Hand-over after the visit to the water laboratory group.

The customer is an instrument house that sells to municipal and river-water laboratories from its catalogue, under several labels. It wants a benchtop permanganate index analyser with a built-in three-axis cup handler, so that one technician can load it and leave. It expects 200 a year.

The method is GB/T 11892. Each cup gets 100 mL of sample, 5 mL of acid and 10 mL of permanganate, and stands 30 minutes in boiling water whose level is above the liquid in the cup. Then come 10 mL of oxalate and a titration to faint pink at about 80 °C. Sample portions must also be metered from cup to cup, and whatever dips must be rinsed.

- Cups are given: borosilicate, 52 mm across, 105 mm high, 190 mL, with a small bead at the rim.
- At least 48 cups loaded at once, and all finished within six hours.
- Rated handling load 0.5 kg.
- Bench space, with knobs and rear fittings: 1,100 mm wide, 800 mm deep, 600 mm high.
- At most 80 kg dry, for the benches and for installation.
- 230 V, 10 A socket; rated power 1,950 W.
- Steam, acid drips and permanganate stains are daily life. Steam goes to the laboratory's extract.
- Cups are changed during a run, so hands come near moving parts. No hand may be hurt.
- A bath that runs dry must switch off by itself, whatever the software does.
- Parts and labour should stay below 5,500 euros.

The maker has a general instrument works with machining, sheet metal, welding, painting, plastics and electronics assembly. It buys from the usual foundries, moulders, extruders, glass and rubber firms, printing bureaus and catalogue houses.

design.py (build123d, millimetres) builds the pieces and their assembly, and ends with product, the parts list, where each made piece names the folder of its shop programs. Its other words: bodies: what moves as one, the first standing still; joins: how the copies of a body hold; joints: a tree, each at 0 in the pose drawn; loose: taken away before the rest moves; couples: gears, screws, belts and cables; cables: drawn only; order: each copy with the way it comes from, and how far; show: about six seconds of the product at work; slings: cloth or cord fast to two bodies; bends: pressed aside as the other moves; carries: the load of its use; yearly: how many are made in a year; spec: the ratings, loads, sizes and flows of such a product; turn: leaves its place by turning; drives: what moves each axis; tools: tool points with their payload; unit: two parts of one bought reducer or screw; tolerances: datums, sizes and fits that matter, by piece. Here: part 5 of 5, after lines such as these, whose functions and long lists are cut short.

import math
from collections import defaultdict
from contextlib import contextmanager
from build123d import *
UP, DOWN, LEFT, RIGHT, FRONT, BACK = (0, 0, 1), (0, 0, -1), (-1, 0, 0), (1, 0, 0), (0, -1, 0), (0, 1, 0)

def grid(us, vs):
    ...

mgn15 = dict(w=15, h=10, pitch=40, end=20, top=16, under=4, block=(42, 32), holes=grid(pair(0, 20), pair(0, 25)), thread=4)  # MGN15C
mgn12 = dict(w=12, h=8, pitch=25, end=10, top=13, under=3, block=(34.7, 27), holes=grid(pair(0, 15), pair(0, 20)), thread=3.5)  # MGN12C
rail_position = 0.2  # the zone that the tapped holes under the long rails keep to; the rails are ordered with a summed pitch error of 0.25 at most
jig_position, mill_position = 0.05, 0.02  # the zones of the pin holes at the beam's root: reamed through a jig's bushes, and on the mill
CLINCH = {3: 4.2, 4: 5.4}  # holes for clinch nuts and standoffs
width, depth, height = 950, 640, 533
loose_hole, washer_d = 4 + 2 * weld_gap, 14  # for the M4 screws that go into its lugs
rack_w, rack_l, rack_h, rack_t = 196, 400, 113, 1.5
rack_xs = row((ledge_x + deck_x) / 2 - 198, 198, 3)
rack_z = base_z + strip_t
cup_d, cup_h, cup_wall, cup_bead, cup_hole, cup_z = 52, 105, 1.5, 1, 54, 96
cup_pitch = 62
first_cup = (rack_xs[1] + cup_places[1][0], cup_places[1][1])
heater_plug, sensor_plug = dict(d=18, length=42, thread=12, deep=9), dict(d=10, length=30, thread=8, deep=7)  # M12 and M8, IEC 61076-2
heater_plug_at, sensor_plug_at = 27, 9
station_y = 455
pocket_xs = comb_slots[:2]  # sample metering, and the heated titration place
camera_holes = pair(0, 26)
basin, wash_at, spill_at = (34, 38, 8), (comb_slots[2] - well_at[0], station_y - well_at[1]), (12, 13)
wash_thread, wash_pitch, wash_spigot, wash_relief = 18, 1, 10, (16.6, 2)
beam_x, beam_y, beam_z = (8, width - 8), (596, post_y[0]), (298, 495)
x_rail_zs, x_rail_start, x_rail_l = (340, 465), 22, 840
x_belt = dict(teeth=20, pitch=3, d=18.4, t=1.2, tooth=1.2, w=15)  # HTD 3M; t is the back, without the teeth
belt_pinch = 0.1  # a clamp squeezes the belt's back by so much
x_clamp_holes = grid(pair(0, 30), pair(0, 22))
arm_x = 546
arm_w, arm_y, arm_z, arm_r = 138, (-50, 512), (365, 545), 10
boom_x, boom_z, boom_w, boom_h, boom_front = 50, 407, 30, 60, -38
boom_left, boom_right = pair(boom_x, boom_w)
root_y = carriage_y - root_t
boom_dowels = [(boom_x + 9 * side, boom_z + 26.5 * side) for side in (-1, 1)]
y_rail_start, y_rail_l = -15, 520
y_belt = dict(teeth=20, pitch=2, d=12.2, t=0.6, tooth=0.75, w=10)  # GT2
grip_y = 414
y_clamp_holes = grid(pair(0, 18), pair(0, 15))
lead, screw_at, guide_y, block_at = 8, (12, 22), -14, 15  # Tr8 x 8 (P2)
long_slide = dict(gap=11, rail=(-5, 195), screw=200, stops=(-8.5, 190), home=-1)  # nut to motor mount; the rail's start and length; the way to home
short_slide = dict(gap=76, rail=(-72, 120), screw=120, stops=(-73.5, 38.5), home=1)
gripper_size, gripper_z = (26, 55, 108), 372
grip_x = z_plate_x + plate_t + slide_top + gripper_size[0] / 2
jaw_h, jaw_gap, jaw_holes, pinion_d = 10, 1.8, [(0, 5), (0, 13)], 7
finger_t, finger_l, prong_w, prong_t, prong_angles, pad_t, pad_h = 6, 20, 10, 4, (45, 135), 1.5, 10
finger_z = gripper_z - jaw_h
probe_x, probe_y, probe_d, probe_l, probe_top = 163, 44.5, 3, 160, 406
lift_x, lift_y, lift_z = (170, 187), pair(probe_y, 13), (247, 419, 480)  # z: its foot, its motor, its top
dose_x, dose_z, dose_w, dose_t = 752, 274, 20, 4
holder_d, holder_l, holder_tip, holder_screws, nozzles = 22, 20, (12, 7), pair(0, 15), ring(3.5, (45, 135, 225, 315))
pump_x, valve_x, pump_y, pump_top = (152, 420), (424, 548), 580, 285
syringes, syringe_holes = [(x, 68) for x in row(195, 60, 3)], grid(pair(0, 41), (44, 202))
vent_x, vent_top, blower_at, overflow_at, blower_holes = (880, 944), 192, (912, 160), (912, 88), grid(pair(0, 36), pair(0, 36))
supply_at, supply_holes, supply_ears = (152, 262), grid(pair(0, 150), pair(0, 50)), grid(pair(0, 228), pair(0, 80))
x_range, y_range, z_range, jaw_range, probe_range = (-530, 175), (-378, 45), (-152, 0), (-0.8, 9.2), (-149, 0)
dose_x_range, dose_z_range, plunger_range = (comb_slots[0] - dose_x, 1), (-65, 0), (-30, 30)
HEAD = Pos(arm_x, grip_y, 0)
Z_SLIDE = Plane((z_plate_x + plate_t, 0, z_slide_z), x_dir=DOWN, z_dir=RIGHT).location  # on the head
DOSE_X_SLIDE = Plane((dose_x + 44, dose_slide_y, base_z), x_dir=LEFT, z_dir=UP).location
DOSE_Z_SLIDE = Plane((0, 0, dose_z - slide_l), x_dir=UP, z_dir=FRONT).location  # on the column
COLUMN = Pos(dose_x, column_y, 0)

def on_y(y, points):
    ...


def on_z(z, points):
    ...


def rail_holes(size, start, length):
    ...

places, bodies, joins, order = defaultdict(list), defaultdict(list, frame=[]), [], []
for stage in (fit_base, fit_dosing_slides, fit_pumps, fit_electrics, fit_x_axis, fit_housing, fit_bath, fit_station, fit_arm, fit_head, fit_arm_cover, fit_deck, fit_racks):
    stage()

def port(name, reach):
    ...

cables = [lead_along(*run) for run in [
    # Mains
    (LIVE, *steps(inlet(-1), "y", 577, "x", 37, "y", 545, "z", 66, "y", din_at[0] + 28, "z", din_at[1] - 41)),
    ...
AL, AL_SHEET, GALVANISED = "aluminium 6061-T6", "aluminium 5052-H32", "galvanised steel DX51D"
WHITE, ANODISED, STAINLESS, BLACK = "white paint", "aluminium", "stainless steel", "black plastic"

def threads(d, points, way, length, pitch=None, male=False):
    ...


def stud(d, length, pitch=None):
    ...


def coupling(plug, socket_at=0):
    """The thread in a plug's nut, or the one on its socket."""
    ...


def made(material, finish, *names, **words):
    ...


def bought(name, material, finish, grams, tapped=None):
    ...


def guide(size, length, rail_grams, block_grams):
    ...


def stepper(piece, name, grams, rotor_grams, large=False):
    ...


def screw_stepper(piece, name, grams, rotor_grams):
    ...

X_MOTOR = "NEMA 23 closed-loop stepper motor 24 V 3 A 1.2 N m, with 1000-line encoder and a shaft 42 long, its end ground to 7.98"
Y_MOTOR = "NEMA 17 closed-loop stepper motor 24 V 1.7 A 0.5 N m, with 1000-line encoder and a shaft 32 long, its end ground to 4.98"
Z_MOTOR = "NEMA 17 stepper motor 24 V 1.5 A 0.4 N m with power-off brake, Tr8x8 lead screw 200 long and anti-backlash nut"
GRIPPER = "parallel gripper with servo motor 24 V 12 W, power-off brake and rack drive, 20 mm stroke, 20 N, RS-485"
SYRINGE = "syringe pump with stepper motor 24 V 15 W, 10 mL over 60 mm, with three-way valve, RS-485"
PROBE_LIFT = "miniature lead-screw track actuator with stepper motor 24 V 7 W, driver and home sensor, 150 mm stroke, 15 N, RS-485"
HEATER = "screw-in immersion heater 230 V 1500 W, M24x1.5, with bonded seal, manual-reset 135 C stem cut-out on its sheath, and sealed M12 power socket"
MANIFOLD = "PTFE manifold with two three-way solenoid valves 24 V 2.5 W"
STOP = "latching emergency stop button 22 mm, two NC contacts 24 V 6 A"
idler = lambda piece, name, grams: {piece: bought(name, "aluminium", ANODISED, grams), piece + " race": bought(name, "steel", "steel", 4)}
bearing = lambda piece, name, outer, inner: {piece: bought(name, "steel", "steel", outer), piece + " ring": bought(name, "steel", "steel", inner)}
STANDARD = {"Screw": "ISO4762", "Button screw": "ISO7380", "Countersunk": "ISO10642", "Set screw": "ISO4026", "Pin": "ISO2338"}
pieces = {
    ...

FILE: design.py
    **made(AL, ANODISED, "Base plate", "Post", "Beam plate", "X motor plate", "X idler plate", "X carriage", "Root flange", "Y idler plate", "Y carriage", "Y belt block",
           "Y chain bridge", "Z plate", "Dosing arm", "Cup pocket", "Stirrer rotor", "X bearing plate", "Y bearing plate"),
    **made(AL, "black anodised", "Motor mount", "Nut slide", "Column foot", "Dosing column"),
    **made("aluminium 6063-T6", ANODISED, "Y beam", "Curtain track"),
    **made(GALVANISED, "zinc steel", "Electrics tray", "Supply plate", "Valve panel", "X chain shelf", "Y chain tray", "Y motor bracket", "Dosing chain tray", "Post tie"),
    **made(GALVANISED, "light grey paint", "Pump panel", "Port panel"),
    **made("stainless steel 316", STAINLESS, "Bath tub", "Bath front", "Bath back", "Bath rim", "Bath bar", "Bath grid", "Bath weir", "Station plate", "Rub strip"),
    **made("stainless steel 316", WHITE, "Heating plate"),
    **made("acetal (POM)", "white plastic", "Slide strip", "Rack guide"),
    **made("stainless spring steel 301", STAINLESS, "Rack catch", flexible=True),
    **made("PTFE", "white plastic", "Nozzle holder"),
    **made("PTFE", "white plastic", "Rinse well", threads=threads(wash_thread, [(*wash_at, 0)], UP, wash_spigot, wash_pitch)),
    **made("PTFE", "white plastic", "Wash tube", threads=threads(wash_thread, [(0, 0, wash_relief[1])], UP, wash_spigot - wash_relief[1], wash_pitch, male=True)),
    **made("PP", BLACK, "Lid"),
    **made("PP", "white plastic", "Drip tray"),
    **made("PC", "clear", "Pump window"),
    **made("PA12", BLACK, "Finger", "Tube clamp"),
    **made("rubber EPDM", "black rubber", "Finger pad"),
    **made("foam", "#b5502e rubber", "Bath gasket"),  # silicone sponge
    **made("foam", "white rubber", "Bath collar", "Well gasket"),  # silicone sponge
    **made("foam", "grey foam", "Bath jacket"),  # melamine foam
    **made("fabric", "#77737f fabric", "Curtain", "Rear curtain"),
    **made("FR4", "green", "Control board", "Pump board"),
    **{name: {"bought": f"{STANDARD[kind]} {size}", "finish": STAINLESS} for name in places for kind, _, size in [name.rpartition(" ")] if kind in STANDARD},
    "Board standoff": {"bought": "STANDOFF M3x8"},
    "Earth stud": {"bought": "STUD M4x10"},
    **{f"Clinch nut M{d}": {"bought": f"CLINCH M{d}"} for d in CLINCH},
    **{f"Nut M{d}": {"bought": f"ISO4032 M{d}", "finish": STAINLESS} for d in (3, 4)},
    "Bulkhead nut": {"bought": "ISO4035 M10x0.75", "finish": STAINLESS},
    "Ring terminal": bought("toothed ring terminal M4 for 1.5 mm2", "brass", "zinc steel", 0.8),
    "Overflow nut": {"bought": "ISO4035 M16x1.5", "finish": STAINLESS},
    **{f"Washer screw M4x{n}": bought(f"hexagon socket button screw M4x{n} with captive {washer_d} mm washer", "stainless steel", STAINLESS, 2 + 0.08 * n, stud(4, n)) for n in (8, 16, 20)},
    "Magnet": {"bought": "MAGNET 8x4"},
    "Foot": bought("tapered rubber foot 48 x 46 with M8 stud", "rubber", "black rubber", 95, threads(8, [(0, 0, 0)], UP, 10, male=True)),
    "Cup": bought("borosilicate sample cup 190 mL, 52 x 105", "glass", "clear", 64),
    "Stir bar": bought("octagonal PTFE stir bar 7 x 25", "PTFE", "white plastic", 4),
    "Knob": bought("ball knob 16 mm with neck, M4", "bakelite", BLACK, 3, threads(4, [(0, 0, 0)], UP, 7.2)),
    **guide(mgn15, x_rail_l, 890, 59), **guide(mgn15, y_rail_l, 550, 59), **guide(mgn12, long_slide["rail"][1], 127, 34), **guide(mgn12, short_slide["rail"][1], 78, 34),
    "Stop pin": bought("stop pin 8 x 11 with urethane sleeve, M3", "steel", "black rubber", 3, stud(3, 4)),
    "Diamond pin": bought("ground dowel pin 3 m6 x 12 with a diamond head", "stainless steel", STAINLESS, 0.5),
    "Home switch": bought("slotted optical switch 24 V, 6 mm slot", "PBT", BLACK, 3),
    **stepper("X motor", X_MOTOR, 560, 170, large=True), "X encoder": bought(X_MOTOR, "aluminium", "black paint", 90),
    **stepper("Y motor", Y_MOTOR, 230, 60), "Y encoder": bought(Y_MOTOR, "aluminium", "black paint", 50),
    **screw_stepper("Z motor", Z_MOTOR, 220, 120), "Z brake": bought(Z_MOTOR, "steel", "steel", 150),
    **screw_stepper("Dosing X motor", "NEMA 17 stepper motor 24 V 1 A 0.2 N m with Tr8x8 lead screw 200 long and anti-backlash nut", 170, 110),
    **screw_stepper("Dosing Z motor", "NEMA 17 stepper motor 24 V 1 A 0.2 N m with Tr8x8 lead screw 120 long and anti-backlash nut", 170, 85),
    **stepper("Stirrer motor", "flat brushless motor 42 mm 24 V 3 W 0.03 N m, with driver", 100, 25),
    "X pulley": bought("HTD 3M timing pulley, 20 teeth, 15 wide, bore 8", "aluminium", ANODISED, 18, threads(4, [(0, 4, 3.5)], BACK, 7)),
    "Y pulley": bought("GT2 timing pulley, 20 teeth, 10 wide, bore 5", "aluminium", ANODISED, 7, threads(3, [(0, 2.5, 3.5)], BACK, 5.5)),
    **bearing("X bearing", "sealed ball bearing 688, 8 x 16 x 5", 2.6, 1.2), **bearing("Y bearing", "sealed ball bearing 685, 5 x 11 x 5", 1.3, 0.6),
    "X bearing post": bought("spacer 10 x 4.5 x 28", "aluminium", ANODISED, 4.7),
    "Y bearing post": bought("spacer 7 x 3.4 x 24", "stainless steel", STAINLESS, 5.6),
    **idler("X idler", "HTD 3M idler, 20 teeth, on two sealed ball bearings", 14), **idler("Y idler", "GT2 idler, 20 teeth, on two sealed ball bearings", 5),
    "X belt": bought("HTD 3M timing belt, 15 wide, open, cut 1800 long, both ends in the clamp", "rubber", "black rubber", 65),
    "Y belt": bought("GT2 timing belt, 10 wide, open, cut 1068 long, both ends in the clamp", "rubber", "black rubber", 15),
    "X belt clamp": bought("toothed clamp plate for HTD 3M belt, tapped M3", "aluminium", ANODISED, 12, threads(3, on_z(4, x_clamp_holes), DOWN, 4 + x_belt["t"] - belt_pinch)),
    "Y belt clamp": bought("toothed clamp plate for GT2 belt, tapped M3", "aluminium", ANODISED, 6, threads(3, on_z(4, y_clamp_holes), DOWN, 4 + y_belt["t"] - belt_pinch)),
    "X chain": bought("energy chain 10 x 35, R33, with end pieces", "PA6", BLACK, 125),
    "Y chain": bought("energy chain 10 x 20, R28, with end pieces", "PA6", BLACK, 70),
    "Dosing chain": bought("energy chain 10 x 20, R28, 240 long, with strain-relief end pieces", "PA6", BLACK, 45),
    "Glider": bought("curtain glider for a 4 mm slot", "PA6", "grey plastic", 0.3),
    "Cover post": bought("hexagon spacer M3 x 10, male and female", "brass", "brass", 2, stud(3, 6) + threads(3, [(0, 0, 10)], DOWN, 8)),
    "Bath spacer": bought("insulating spacer 12 x 4.5 x 6", "PPS", "#c9b48a plastic", 0.9),
    "Pocket spacer": bought("insulating spacer 7 x 3.4 x 11", "PPS", "#c9b48a plastic", 0.5),
    "Gripper": bought(GRIPPER, "aluminium", "dark grey paint", 380),
    "Gripper pinion": bought(GRIPPER, "steel", "steel", 2),
    "Jaw": bought(GRIPPER, "steel", "steel", 20, threads(3, on_z(-jaw_h, jaw_holes), UP, 6)),
    "Probe lift": bought(PROBE_LIFT, "aluminium", ANODISED, 150),
    "Probe carriage": bought(PROBE_LIFT, "aluminium", "black anodised", 7, threads(6, [(probe_x, probe_y, probe_top)], DOWN, 6)),
    "Syringe drive": bought(SYRINGE, "aluminium", "dark grey paint", 880, threads(3, on_y(0, syringe_holes), FRONT, 7)),
    "Syringe": bought(SYRINGE, "glass", "clear", 18),
    "Plunger": bought(SYRINGE, "stainless steel", STAINLESS, 45),
    "Hose pump": bought("peristaltic pump 24 V 5 W, 90 mL/min, 4 mm barbs", "PP", "#2f6fb5 plastic", 110),
    "Acid pump": bought("peristaltic pump 24 V 5 W, 30 mL/min, FKM tube, two 1/4-28 ports with ferrule nuts for 3.2 and 2 mm tube", "PP", "#2f6fb5 plastic", 115),
    "Steam blower": bought("sealed in-line blower 24 V 5 W, 2 L/s at 150 Pa, for wet air to 110 C, 19 mm spigots", "PPS", BLACK, 70, threads(3, on_z(0, blower_holes), DOWN, 6)),
    "Manifold": bought(MANIFOLD, "PTFE", "white plastic", 58),
    "Solenoid": bought(MANIFOLD, "steel", BLACK, 30),
    "Bulkhead union": bought("bulkhead union 1/4-28 for 3.2 mm tube, M10x0.75", "PP", "#c9b48a plastic", 3, stud(10, 8, 0.75)),
    "Bulkhead barb": bought("bulkhead hose barb 4 mm, M10x0.75", "PP", "white plastic", 2, stud(10, 8, 0.75)),
    "Hose barb": bought("hose barb 4 mm, M10x1, with bonded seal", "stainless steel 316", STAINLESS, 13, stud(10, 6, 1)),
    "Well drain": bought("hose barb 4 mm, M6, with seal", "PP", "white plastic", 1, stud(6, 10)),
    "Well tee": bought("twin hose barb 4 mm, M6, with seal", "PP", "white plastic", 2, stud(6, 8)),
    "Spill barb": bought("hose barb 8 mm, M10x1, with seal", "PP", "white plastic", 1.5, stud(10, 8, 1)),
    "Spill outlet": bought("bulkhead hose barb 8 mm, M10x0.75", "PP", "white plastic", 2, stud(10, 8, 0.75)),
    "Bath heater": bought(HEATER, "stainless steel 316", STAINLESS, 200, stud(24, 8, 1.5)),
    "Bath probe": bought("Pt100 temperature sensor, M8x1, with bonded seal and M8 socket", "stainless steel 316", STAINLESS, 14, stud(8, 6, 1) + coupling(sensor_plug, sensor_plug_at)),
    "Bath cut-out": bought(HEATER, "PPS", BLACK, 30, coupling(heater_plug, heater_plug_at)),
    "Heater plug": bought("M12 power plug, S-coded, 2 + PE, 630 V 12 A, IP67", "PA6", BLACK, 15, coupling(heater_plug)),
    "Sensor plug": bought("M8 sensor plug, 4 poles, IP67, to 150 C, with PTFE cable", "PPS", BLACK, 4, coupling(sensor_plug)),
    "Level sensor": bought("optical level switch 24 V, NPN, on when wet, to 125 C, M10x1, with bonded seal and M8 socket", "stainless steel 316", STAINLESS, 20,
                           stud(10, 6, 1) + coupling(sensor_plug, sensor_plug_at)),
    "Overflow barb": bought("hose barb 12 mm, M16x1.5, with bonded seal", "stainless steel 316", STAINLESS, 24, stud(16, 6, 1.5)),
    "Steam barb": bought("hose barb 19 mm, M24x1.5, with bonded seal", "stainless steel 316", STAINLESS, 48, stud(24, 6, 1.5)),
    "Overflow outlet": bought("bulkhead hose barb 12 mm, M16x1.5", "stainless steel 316", STAINLESS, 38, stud(16, 12, 1.5)),
    "Pocket liner": bought("flat-bottomed borosilicate tube 57 x 1.5, 87.5 long", "glass", "clear", 58),
    "Liner seal": bought("FKM lip grommet for a 64 mm hole in 4 mm plate", "rubber FKM", "white rubber", 6),
    "Inlet boot": bought("insulating boot for an IEC inlet module", "rubber", "black rubber", 9),
    "Pocket heater": bought("cartridge heater 6 x 48, 230 V 100 W, with sealed right-angle cable", "stainless steel", STAINLESS, 8),
    "Pocket cut-out": bought("thermal cut-out 100 C 250 V 10 A, M4 stud, with sealed terminal cap", "brass", "brass", 10, stud(4, 4)),
    "Pocket probe": bought("Pt100 temperature sensor 4 x 25", "stainless steel", STAINLESS, 2),
    "Lamp": bought("white LED 5 mm 20 mA, to 100 C, with lead", "epoxy", "clear", 0.4),
    "Camera": bought("USB colour camera 5 V 1 W, 32 x 32, M12 lens", "aluminium", "black paint", 28, threads(3, on_z(0, grid(camera_holes, [0])), UP, 6)),
    "Sample probe": bought("PTFE-coated sample probe 3 x 1.6, 160 long, with M6 hub and barb", "stainless steel 316", STAINLESS, 11, stud(6, 6)),
    "Sample thermometer": bought("Pt100 temperature sensor in a PFA sheath 2 x 60, with ferrule", "PTFE", "white plastic", 0.5),
    "Dosing tip": bought("FEP tube 2 x 1 with ferrule, its end 24 long", "PTFE", "white plastic", 0.1),
    "Power supply": bought("enclosed power supply 230 V to 24 V 14.6 A 350 W", "aluminium", ANODISED, 760, threads(4, on_z(0, supply_holes), UP, 6)),
    "Stepper driver": bought("stepper driver 24 V 4 A, RS-485, with encoder input", "aluminium", "black paint", 170),
    "DIN rail": bought("DIN rail 35 x 7.5, 148 long", "steel", "zinc steel", 48),
    "Breaker": bought("residual-current breaker 230 V 10 A 30 mA, with DIN rail clip", "PA6", "light grey plastic", 190),
    "Contactor": bought("contactor 4-pole 25 A, coil 24 V, with DIN rail clip", "PA6", "light grey plastic", 220),
    "Fuse block": bought("fuse distribution block 24 V 20 A, six ways of 5 A and a 0 V bar, with DIN rail clip", "PA6", "light grey plastic", 90),
    "Heater relay": bought("solid-state relay 230 V 25 A, input 24 V", "PBT", BLACK, 100),
    "Fan": bought("fan 60 x 15, 24 V 2 W", "PBT", BLACK, 40),
    "Mains inlet": bought("IEC C14 inlet 250 V 10 A with switch, fuse and filter", "PA6", BLACK, 75),
    "USB socket": bought("USB-B panel socket with hub", "PBT", BLACK, 14),
    "Grommet": bought("silicone grommet for a 9.5 mm hole", "silicone", "black rubber", 0.3),
    "Edge guard": bought("self-adhesive edge channel for 2 mm sheet, 85 long", "rubber EPDM", "black rubber", 1),
    "Wire saddle": bought("self-adhesive wire saddle 22 x 22", "PA6", "white plastic", 2),
    "Wide saddle": bought("self-adhesive wire saddle 22 x 56", "PA6", "white plastic", 4),
    "Earth bar": bought("brass earth terminal bar, twelve ways", "brass", "brass", 70),
    "Stop button": bought(STOP, "PA6", "#c0281e plastic", 35, threads(22, [(0, 0, 0)], DOWN, 16, 1, male=True)),
    "Stop nut": bought(STOP, "PA6", BLACK, 3, threads(22, [(0, 0, 0)], UP, 5, 1)),
}


def slide(name, on, moves, at, axis, travel, **words):
    return {"name": name, "type": "slide", "on": on, "moves": moves, "at": list(at), "axis": list(axis), "range": list(travel), **words}


def spindle(name, on, piece, k=0):
    """The hinge of a rotor or idler, about that copy's own z."""
    place = Plane(places[piece][k])
    return {"name": name, "type": "hinge", "on": on, "moves": name, "at": list(place.origin), "axis": [round(v, 6) for v in place.z_dir]}


def drive(joint, motor, rated, peak, speed, k=1, **words):
    return {"joint": joint, "by": [f"{motor} stator-{k}", f"{motor} rotor-{k}"], "rated": rated, "peak": peak, "speed": speed, **words}


def screw_couple(joint, motor, sense):
    return {"follows": joint + " rotor", "drive": joint, "ratio": sense * 360 / lead, "between": [motor + " rotor-1", motor + " nut-1"], "unit": True}


def belt_couples(joint, belt, sense):
    axis = joint.upper()
    return [{"follows": joint + " rotor", "drive": joint, "ratio": sense * 360 / (belt["teeth"] * belt["pitch"]), "between": [axis + " pulley-1", axis + " belt clamp-1"], "belt": axis + " belt-1"},
            {"follows": joint + " idler", "drive": joint + " rotor", "between": [axis + " idler-1", axis + " pulley-1"], "belt": axis + " belt-1"}]


def over(x, y):
    return {"x": x - arm_x - grip_x, "y": y - grip_y}


def probe_over(x, y, aside=16):
    """It dips beside the stir bar."""
    return {"x": x - arm_x - probe_x, "y": y + aside - grip_y - probe_y}


def carry(start, end, far=100000):
    """The axis and the angle of a swing that is as good as a straight way between two places."""
    a, b = Vector(*start), Vector(*end)
    return list((a + b) / 2 + Vector(*UP).cross(b - a).normalized() * far), 2 * math.degrees(math.atan((b - a).length / 2 / far))


# The fingers reach 15 under a cup's rim and open 6, which clears its bead by 3 and the next cup by 5.
grip_depth, grip_open = 15, 6
finger_tip = finger_z - finger_t - finger_l
to_cup = cup_z + cup_h - grip_depth - finger_tip
metering, titration = grid(pocket_xs, [station_y])
# At full dip the probe's tip is 1 over a cup's floor, which leaves 2 mL; raised, it is inside the Z cover.
to_floor = cup_z + 3 - (probe_top - probe_l)
carry_axis, carry_angle = carry(first_cup, titration)

product = {
    "name": "Permanganate index analyzer with three-axis cup handler",
    "yearly": 200,
    "pieces": pieces,
    "bodies": dict(bodies),
    "joins": joins,
    "joints": [
        # The head leaves the dosing window before X or the dosing arm travels; Z, the probe and the dosing arm dip only over a place
        slide("x", "frame", "arm", (arm_x + boom_x, beam_y[0] - mgn15["h"], sum(x_rail_zs) / 2), RIGHT, x_range, after={"y": -120}),
        slide("y", "arm", "head", (arm_x + boom_right + mgn15["h"], grip_y, boom_z), BACK, y_range),
        slide("z", "head", "slide", (HEAD * Z_SLIDE * Pos(block_at, guide_y, mgn12["h"])).position, UP, z_range, after=over(*titration)),
        slide("probe", "head", "probe", (arm_x + sum(lift_x) / 2, grip_y + probe_y, probe_top), UP, probe_range, after=probe_over(*metering)),
        slide("grip", "slide", "rear jaw", (arm_x + grip_x, grip_y, gripper_z), BACK, jaw_range),
        slide("grip follower", "slide", "front jaw", (arm_x + grip_x, grip_y, gripper_z), FRONT, jaw_range),
        slide("dosing x", "frame", "dosing carriage", (DOSE_X_SLIDE * Pos(block_at, guide_y, mgn12["h"])).position, RIGHT, dose_x_range, after={"y": -120}),
        slide("dosing z", "dosing carriage", "dosing arm", (COLUMN * DOSE_Z_SLIDE * Pos(block_at, guide_y, mgn12["h"])).position, UP, dose_z_range,
              after={"y": -120, "dosing x": pocket_xs[0] - dose_x}),
        *[slide(name, "frame", f"plunger {k}", (x, pump_y - 11, z + 75), UP, plunger_range) for k, (name, (x, z)) in enumerate(zip(("permanganate", "oxalate", "sample"), syringes), 1)],
        *[slide(f"rack {k}", "frame", f"rack {k}", (x, rack_l / 2, rack_z), FRONT, (0, rack_l + 10), comes_out=True, lifts_off=True, holds_by=[f"Rack catch-{k}", f"Rack tray-{k}"])
          for k, x in enumerate(rack_xs, 1)],
        {"name": "cup", "type": "turn-slide", "on": "rack 2", "moves": "cup", "at": carry_axis, "axis": list(UP),
         "range": {"slide": [0, height], "turn": [0, 5 * carry_angle]}, "loose": True},
        spindle("x rotor", "frame", "X motor rotor"), spindle("x idler", "frame", "X idler"),
        spindle("y rotor", "arm", "Y motor rotor"), spindle("y idler", "arm", "Y idler"),
        spindle("z rotor", "head", "Z motor rotor"), spindle("grip rotor", "slide", "Gripper pinion"),
        spindle("dosing x rotor", "frame", "Dosing X motor rotor"), spindle("dosing z rotor", "dosing carriage", "Dosing Z motor rotor"),
        spindle("stirrer 1", "frame", "Stirrer motor rotor"), spindle("stirrer 2", "frame", "Stirrer motor rotor", 1),
    ],
    "couples": [*belt_couples("x", x_belt, -1), *belt_couples("y", y_belt, -1),
                screw_couple("z", "Z motor", 1), screw_couple("dosing x", "Dosing X motor", 1), screw_couple("dosing z", "Dosing Z motor", -1),
                {"follows": "grip rotor", "drive": "grip", "ratio": 360 / (math.pi * pinion_d), "between": ["Gripper pinion-1", "Jaw-1"], "unit": True},
                {"follows": "grip follower", "drive": "grip rotor", "ratio": math.pi * pinion_d / 360, "between": ["Jaw-2", "Gripper pinion-1"], "unit": True}],
    # Peak is 0.85 of what the holding torque gives through the pulley, or through the screw at an efficiency of 0.45; rated is what is left at full speed.
    # Without power the brakes hold Z and the grip, and the motors' detents hold the dosing arm's 3.5 N and the probe's 0.2 N.
    # The arm is open, as on all such samplers. Over the last 30 before the shoulder or the wall, the X and Y drivers are held to 25 mm/s and 40 N (ISO/TS 15066 allows 140 N on a hand),
    # and they stop and back off when the encoder lags by 0.5.
    # Z lowers cups into the bath at 10 mm/s, so that the water they displace runs off over the weir.
    "drives": [drive("x", "X motor", 80, 110, 250), drive("y", "Y motor", 45, 65, 200), drive("z", "Z motor", 80, 120, 60, brake=True),
               {"joint": "grip", "by": ["Gripper-1", "Gripper pinion-1"], "rated": 20, "peak": 20, "speed": 15, "brake": True},
               {"joint": "probe", "by": ["Probe lift-1", "Probe carriage-1"], "rated": 10, "peak": 15, "speed": 50},
               drive("dosing x", "Dosing X motor", 45, 60, 50), drive("dosing z", "Dosing Z motor", 45, 60, 50),
               *[{"joint": name, "by": [f"Syringe drive-{k}", f"Plunger-{k}"], "rated": 60, "peak": 90, "speed": 10} for k, name in enumerate(("permanganate", "oxalate", "sample"), 1)],
               *[drive(f"stirrer {k}", "Stirrer motor", 0.02, 0.03, 3600, k) for k in (1, 2)]],
    "tools": [{"on": "Gripper-1", "at": [arm_x + grip_x, grip_y, finger_tip + pad_h / 2], "payload_kg": 0.5},
              {"on": "Sample probe-1", "at": [arm_x + probe_x, grip_y + probe_y, probe_top - probe_l], "payload_kg": 0.01},
              {"on": "Nozzle holder-1", "at": [dose_x, station_y, dose_z - holder_l], "payload_kg": 0.02}],
    "slings": [["Curtain-1", "arm", "head"], ["Rear curtain-1", "arm", "head"], ["X chain-1", "frame", "arm"], ["Y chain-1", "arm", "head"],
               ["Dosing chain-1", "frame", "dosing carriage"]],  # each is fast at both ends and folds as they move
    "bends": [[f"Rack catch-{k}", f"Rack tray-{k}"] for k in (1, 2, 3)],
    "carries": [{"on": ["Rack shelf-1"], "newtons": 25}],  # 18 samples with their reagents; the three racks are alike
    # The holes for both X rails are drilled and tapped in one set-up, from the face that the rails seat on
    "tolerances": {"Beam plate": {"general": "ISO 2768-mK",
                                  "datums": [[x_rail_start, beam_y[0], x_rail_zs[0]], [width / 2, sum(beam_y) / 2, beam_z[0]], [beam_x[0], sum(beam_y) / 2, x_rail_zs[0]]],
                                  "features": [{"at": list(at), "position": rail_position}
                                               for at in on_y(beam_y[0] + 3, grid(rail_holes(mgn15, x_rail_start, x_rail_l), x_rail_zs))]},
                   **{piece: {"general": "ISO 2768-mK", "datums": [[boom_x, root_y, boom_z], *map(list, on_y(y, boom_dowels))],
                              "features": [{"at": list(at), "size": "H7", "position": zone} for at in on_y(y, boom_dowels)]}
                      for piece, y, zone in (("Y beam", root_y - 3, jig_position), ("Root flange", root_y + 3, mill_position))}},
    "cables": cables,
    "order": order,
    "show": [
        {"move": {**probe_over(first_cup[0] + cup_pitch, first_cup[1]), "sample": plunger_range[1]}, "seconds": 0.8},
        {"move": {"probe": to_floor}, "seconds": 0.4},
        {"move": {"sample": plunger_range[0], "permanganate": plunger_range[0], "oxalate": plunger_range[0]}, "seconds": 0.3},
        {"move": {"probe": 0}, "seconds": 0.3},
        {"move": {**over(*first_cup), "grip": grip_open}, "seconds": 0.3},
        {"move": {"z": to_cup}, "seconds": 0.4},
        {"move": {"grip": 0}, "seconds": 0.2},
        {"move": {"z": 0, "cup.slide": -to_cup}, "seconds": 0.4},
        {"move": {**over(*titration), "cup.turn": carry_angle}, "seconds": 0.9},
        {"move": {"z": to_cup, "cup.slide": 0}, "seconds": 0.4},
        {"move": {"grip": grip_open}, "seconds": 0.2},
        {"move": {"z": 0}, "seconds": 0.4},
        {"move": over(rack_xs[0], rack_l / 2), "seconds": 0.8},
        {"move": {"dosing x": titration[0] - dose_x}, "seconds": 0.4},
        {"move": {"dosing z": dose_z_range[0]}, "seconds": 0.4},
        {"move": {"oxalate": plunger_range[1], "permanganate": 0, "stirrer 2": 1440}, "seconds": 0.7, "steady": True},
        {"move": {"dosing z": 0}, "seconds": 0.3},
    ],
    "spec": {"grams": 60000,
             "size": [width, depth - arm_y[0], arm_z[1]],  # without the stop button and the ports
             "volts": 230, "watts": 1950, "hot": {"Bath heater-1": 110, "Pocket heater-1": 110},
             "flows": [{"of": "water", "bar": 0, "in": list(port("fill", 18)), "out": list(port("drain", 18)), "bore": 2.5},
                       {"of": "water", "bar": 0, "in": list(port("fill", 18)), "out": list(port("overflow", 24)), "bore": 2.5}]},  # through the bath; tubes are among the cables
}
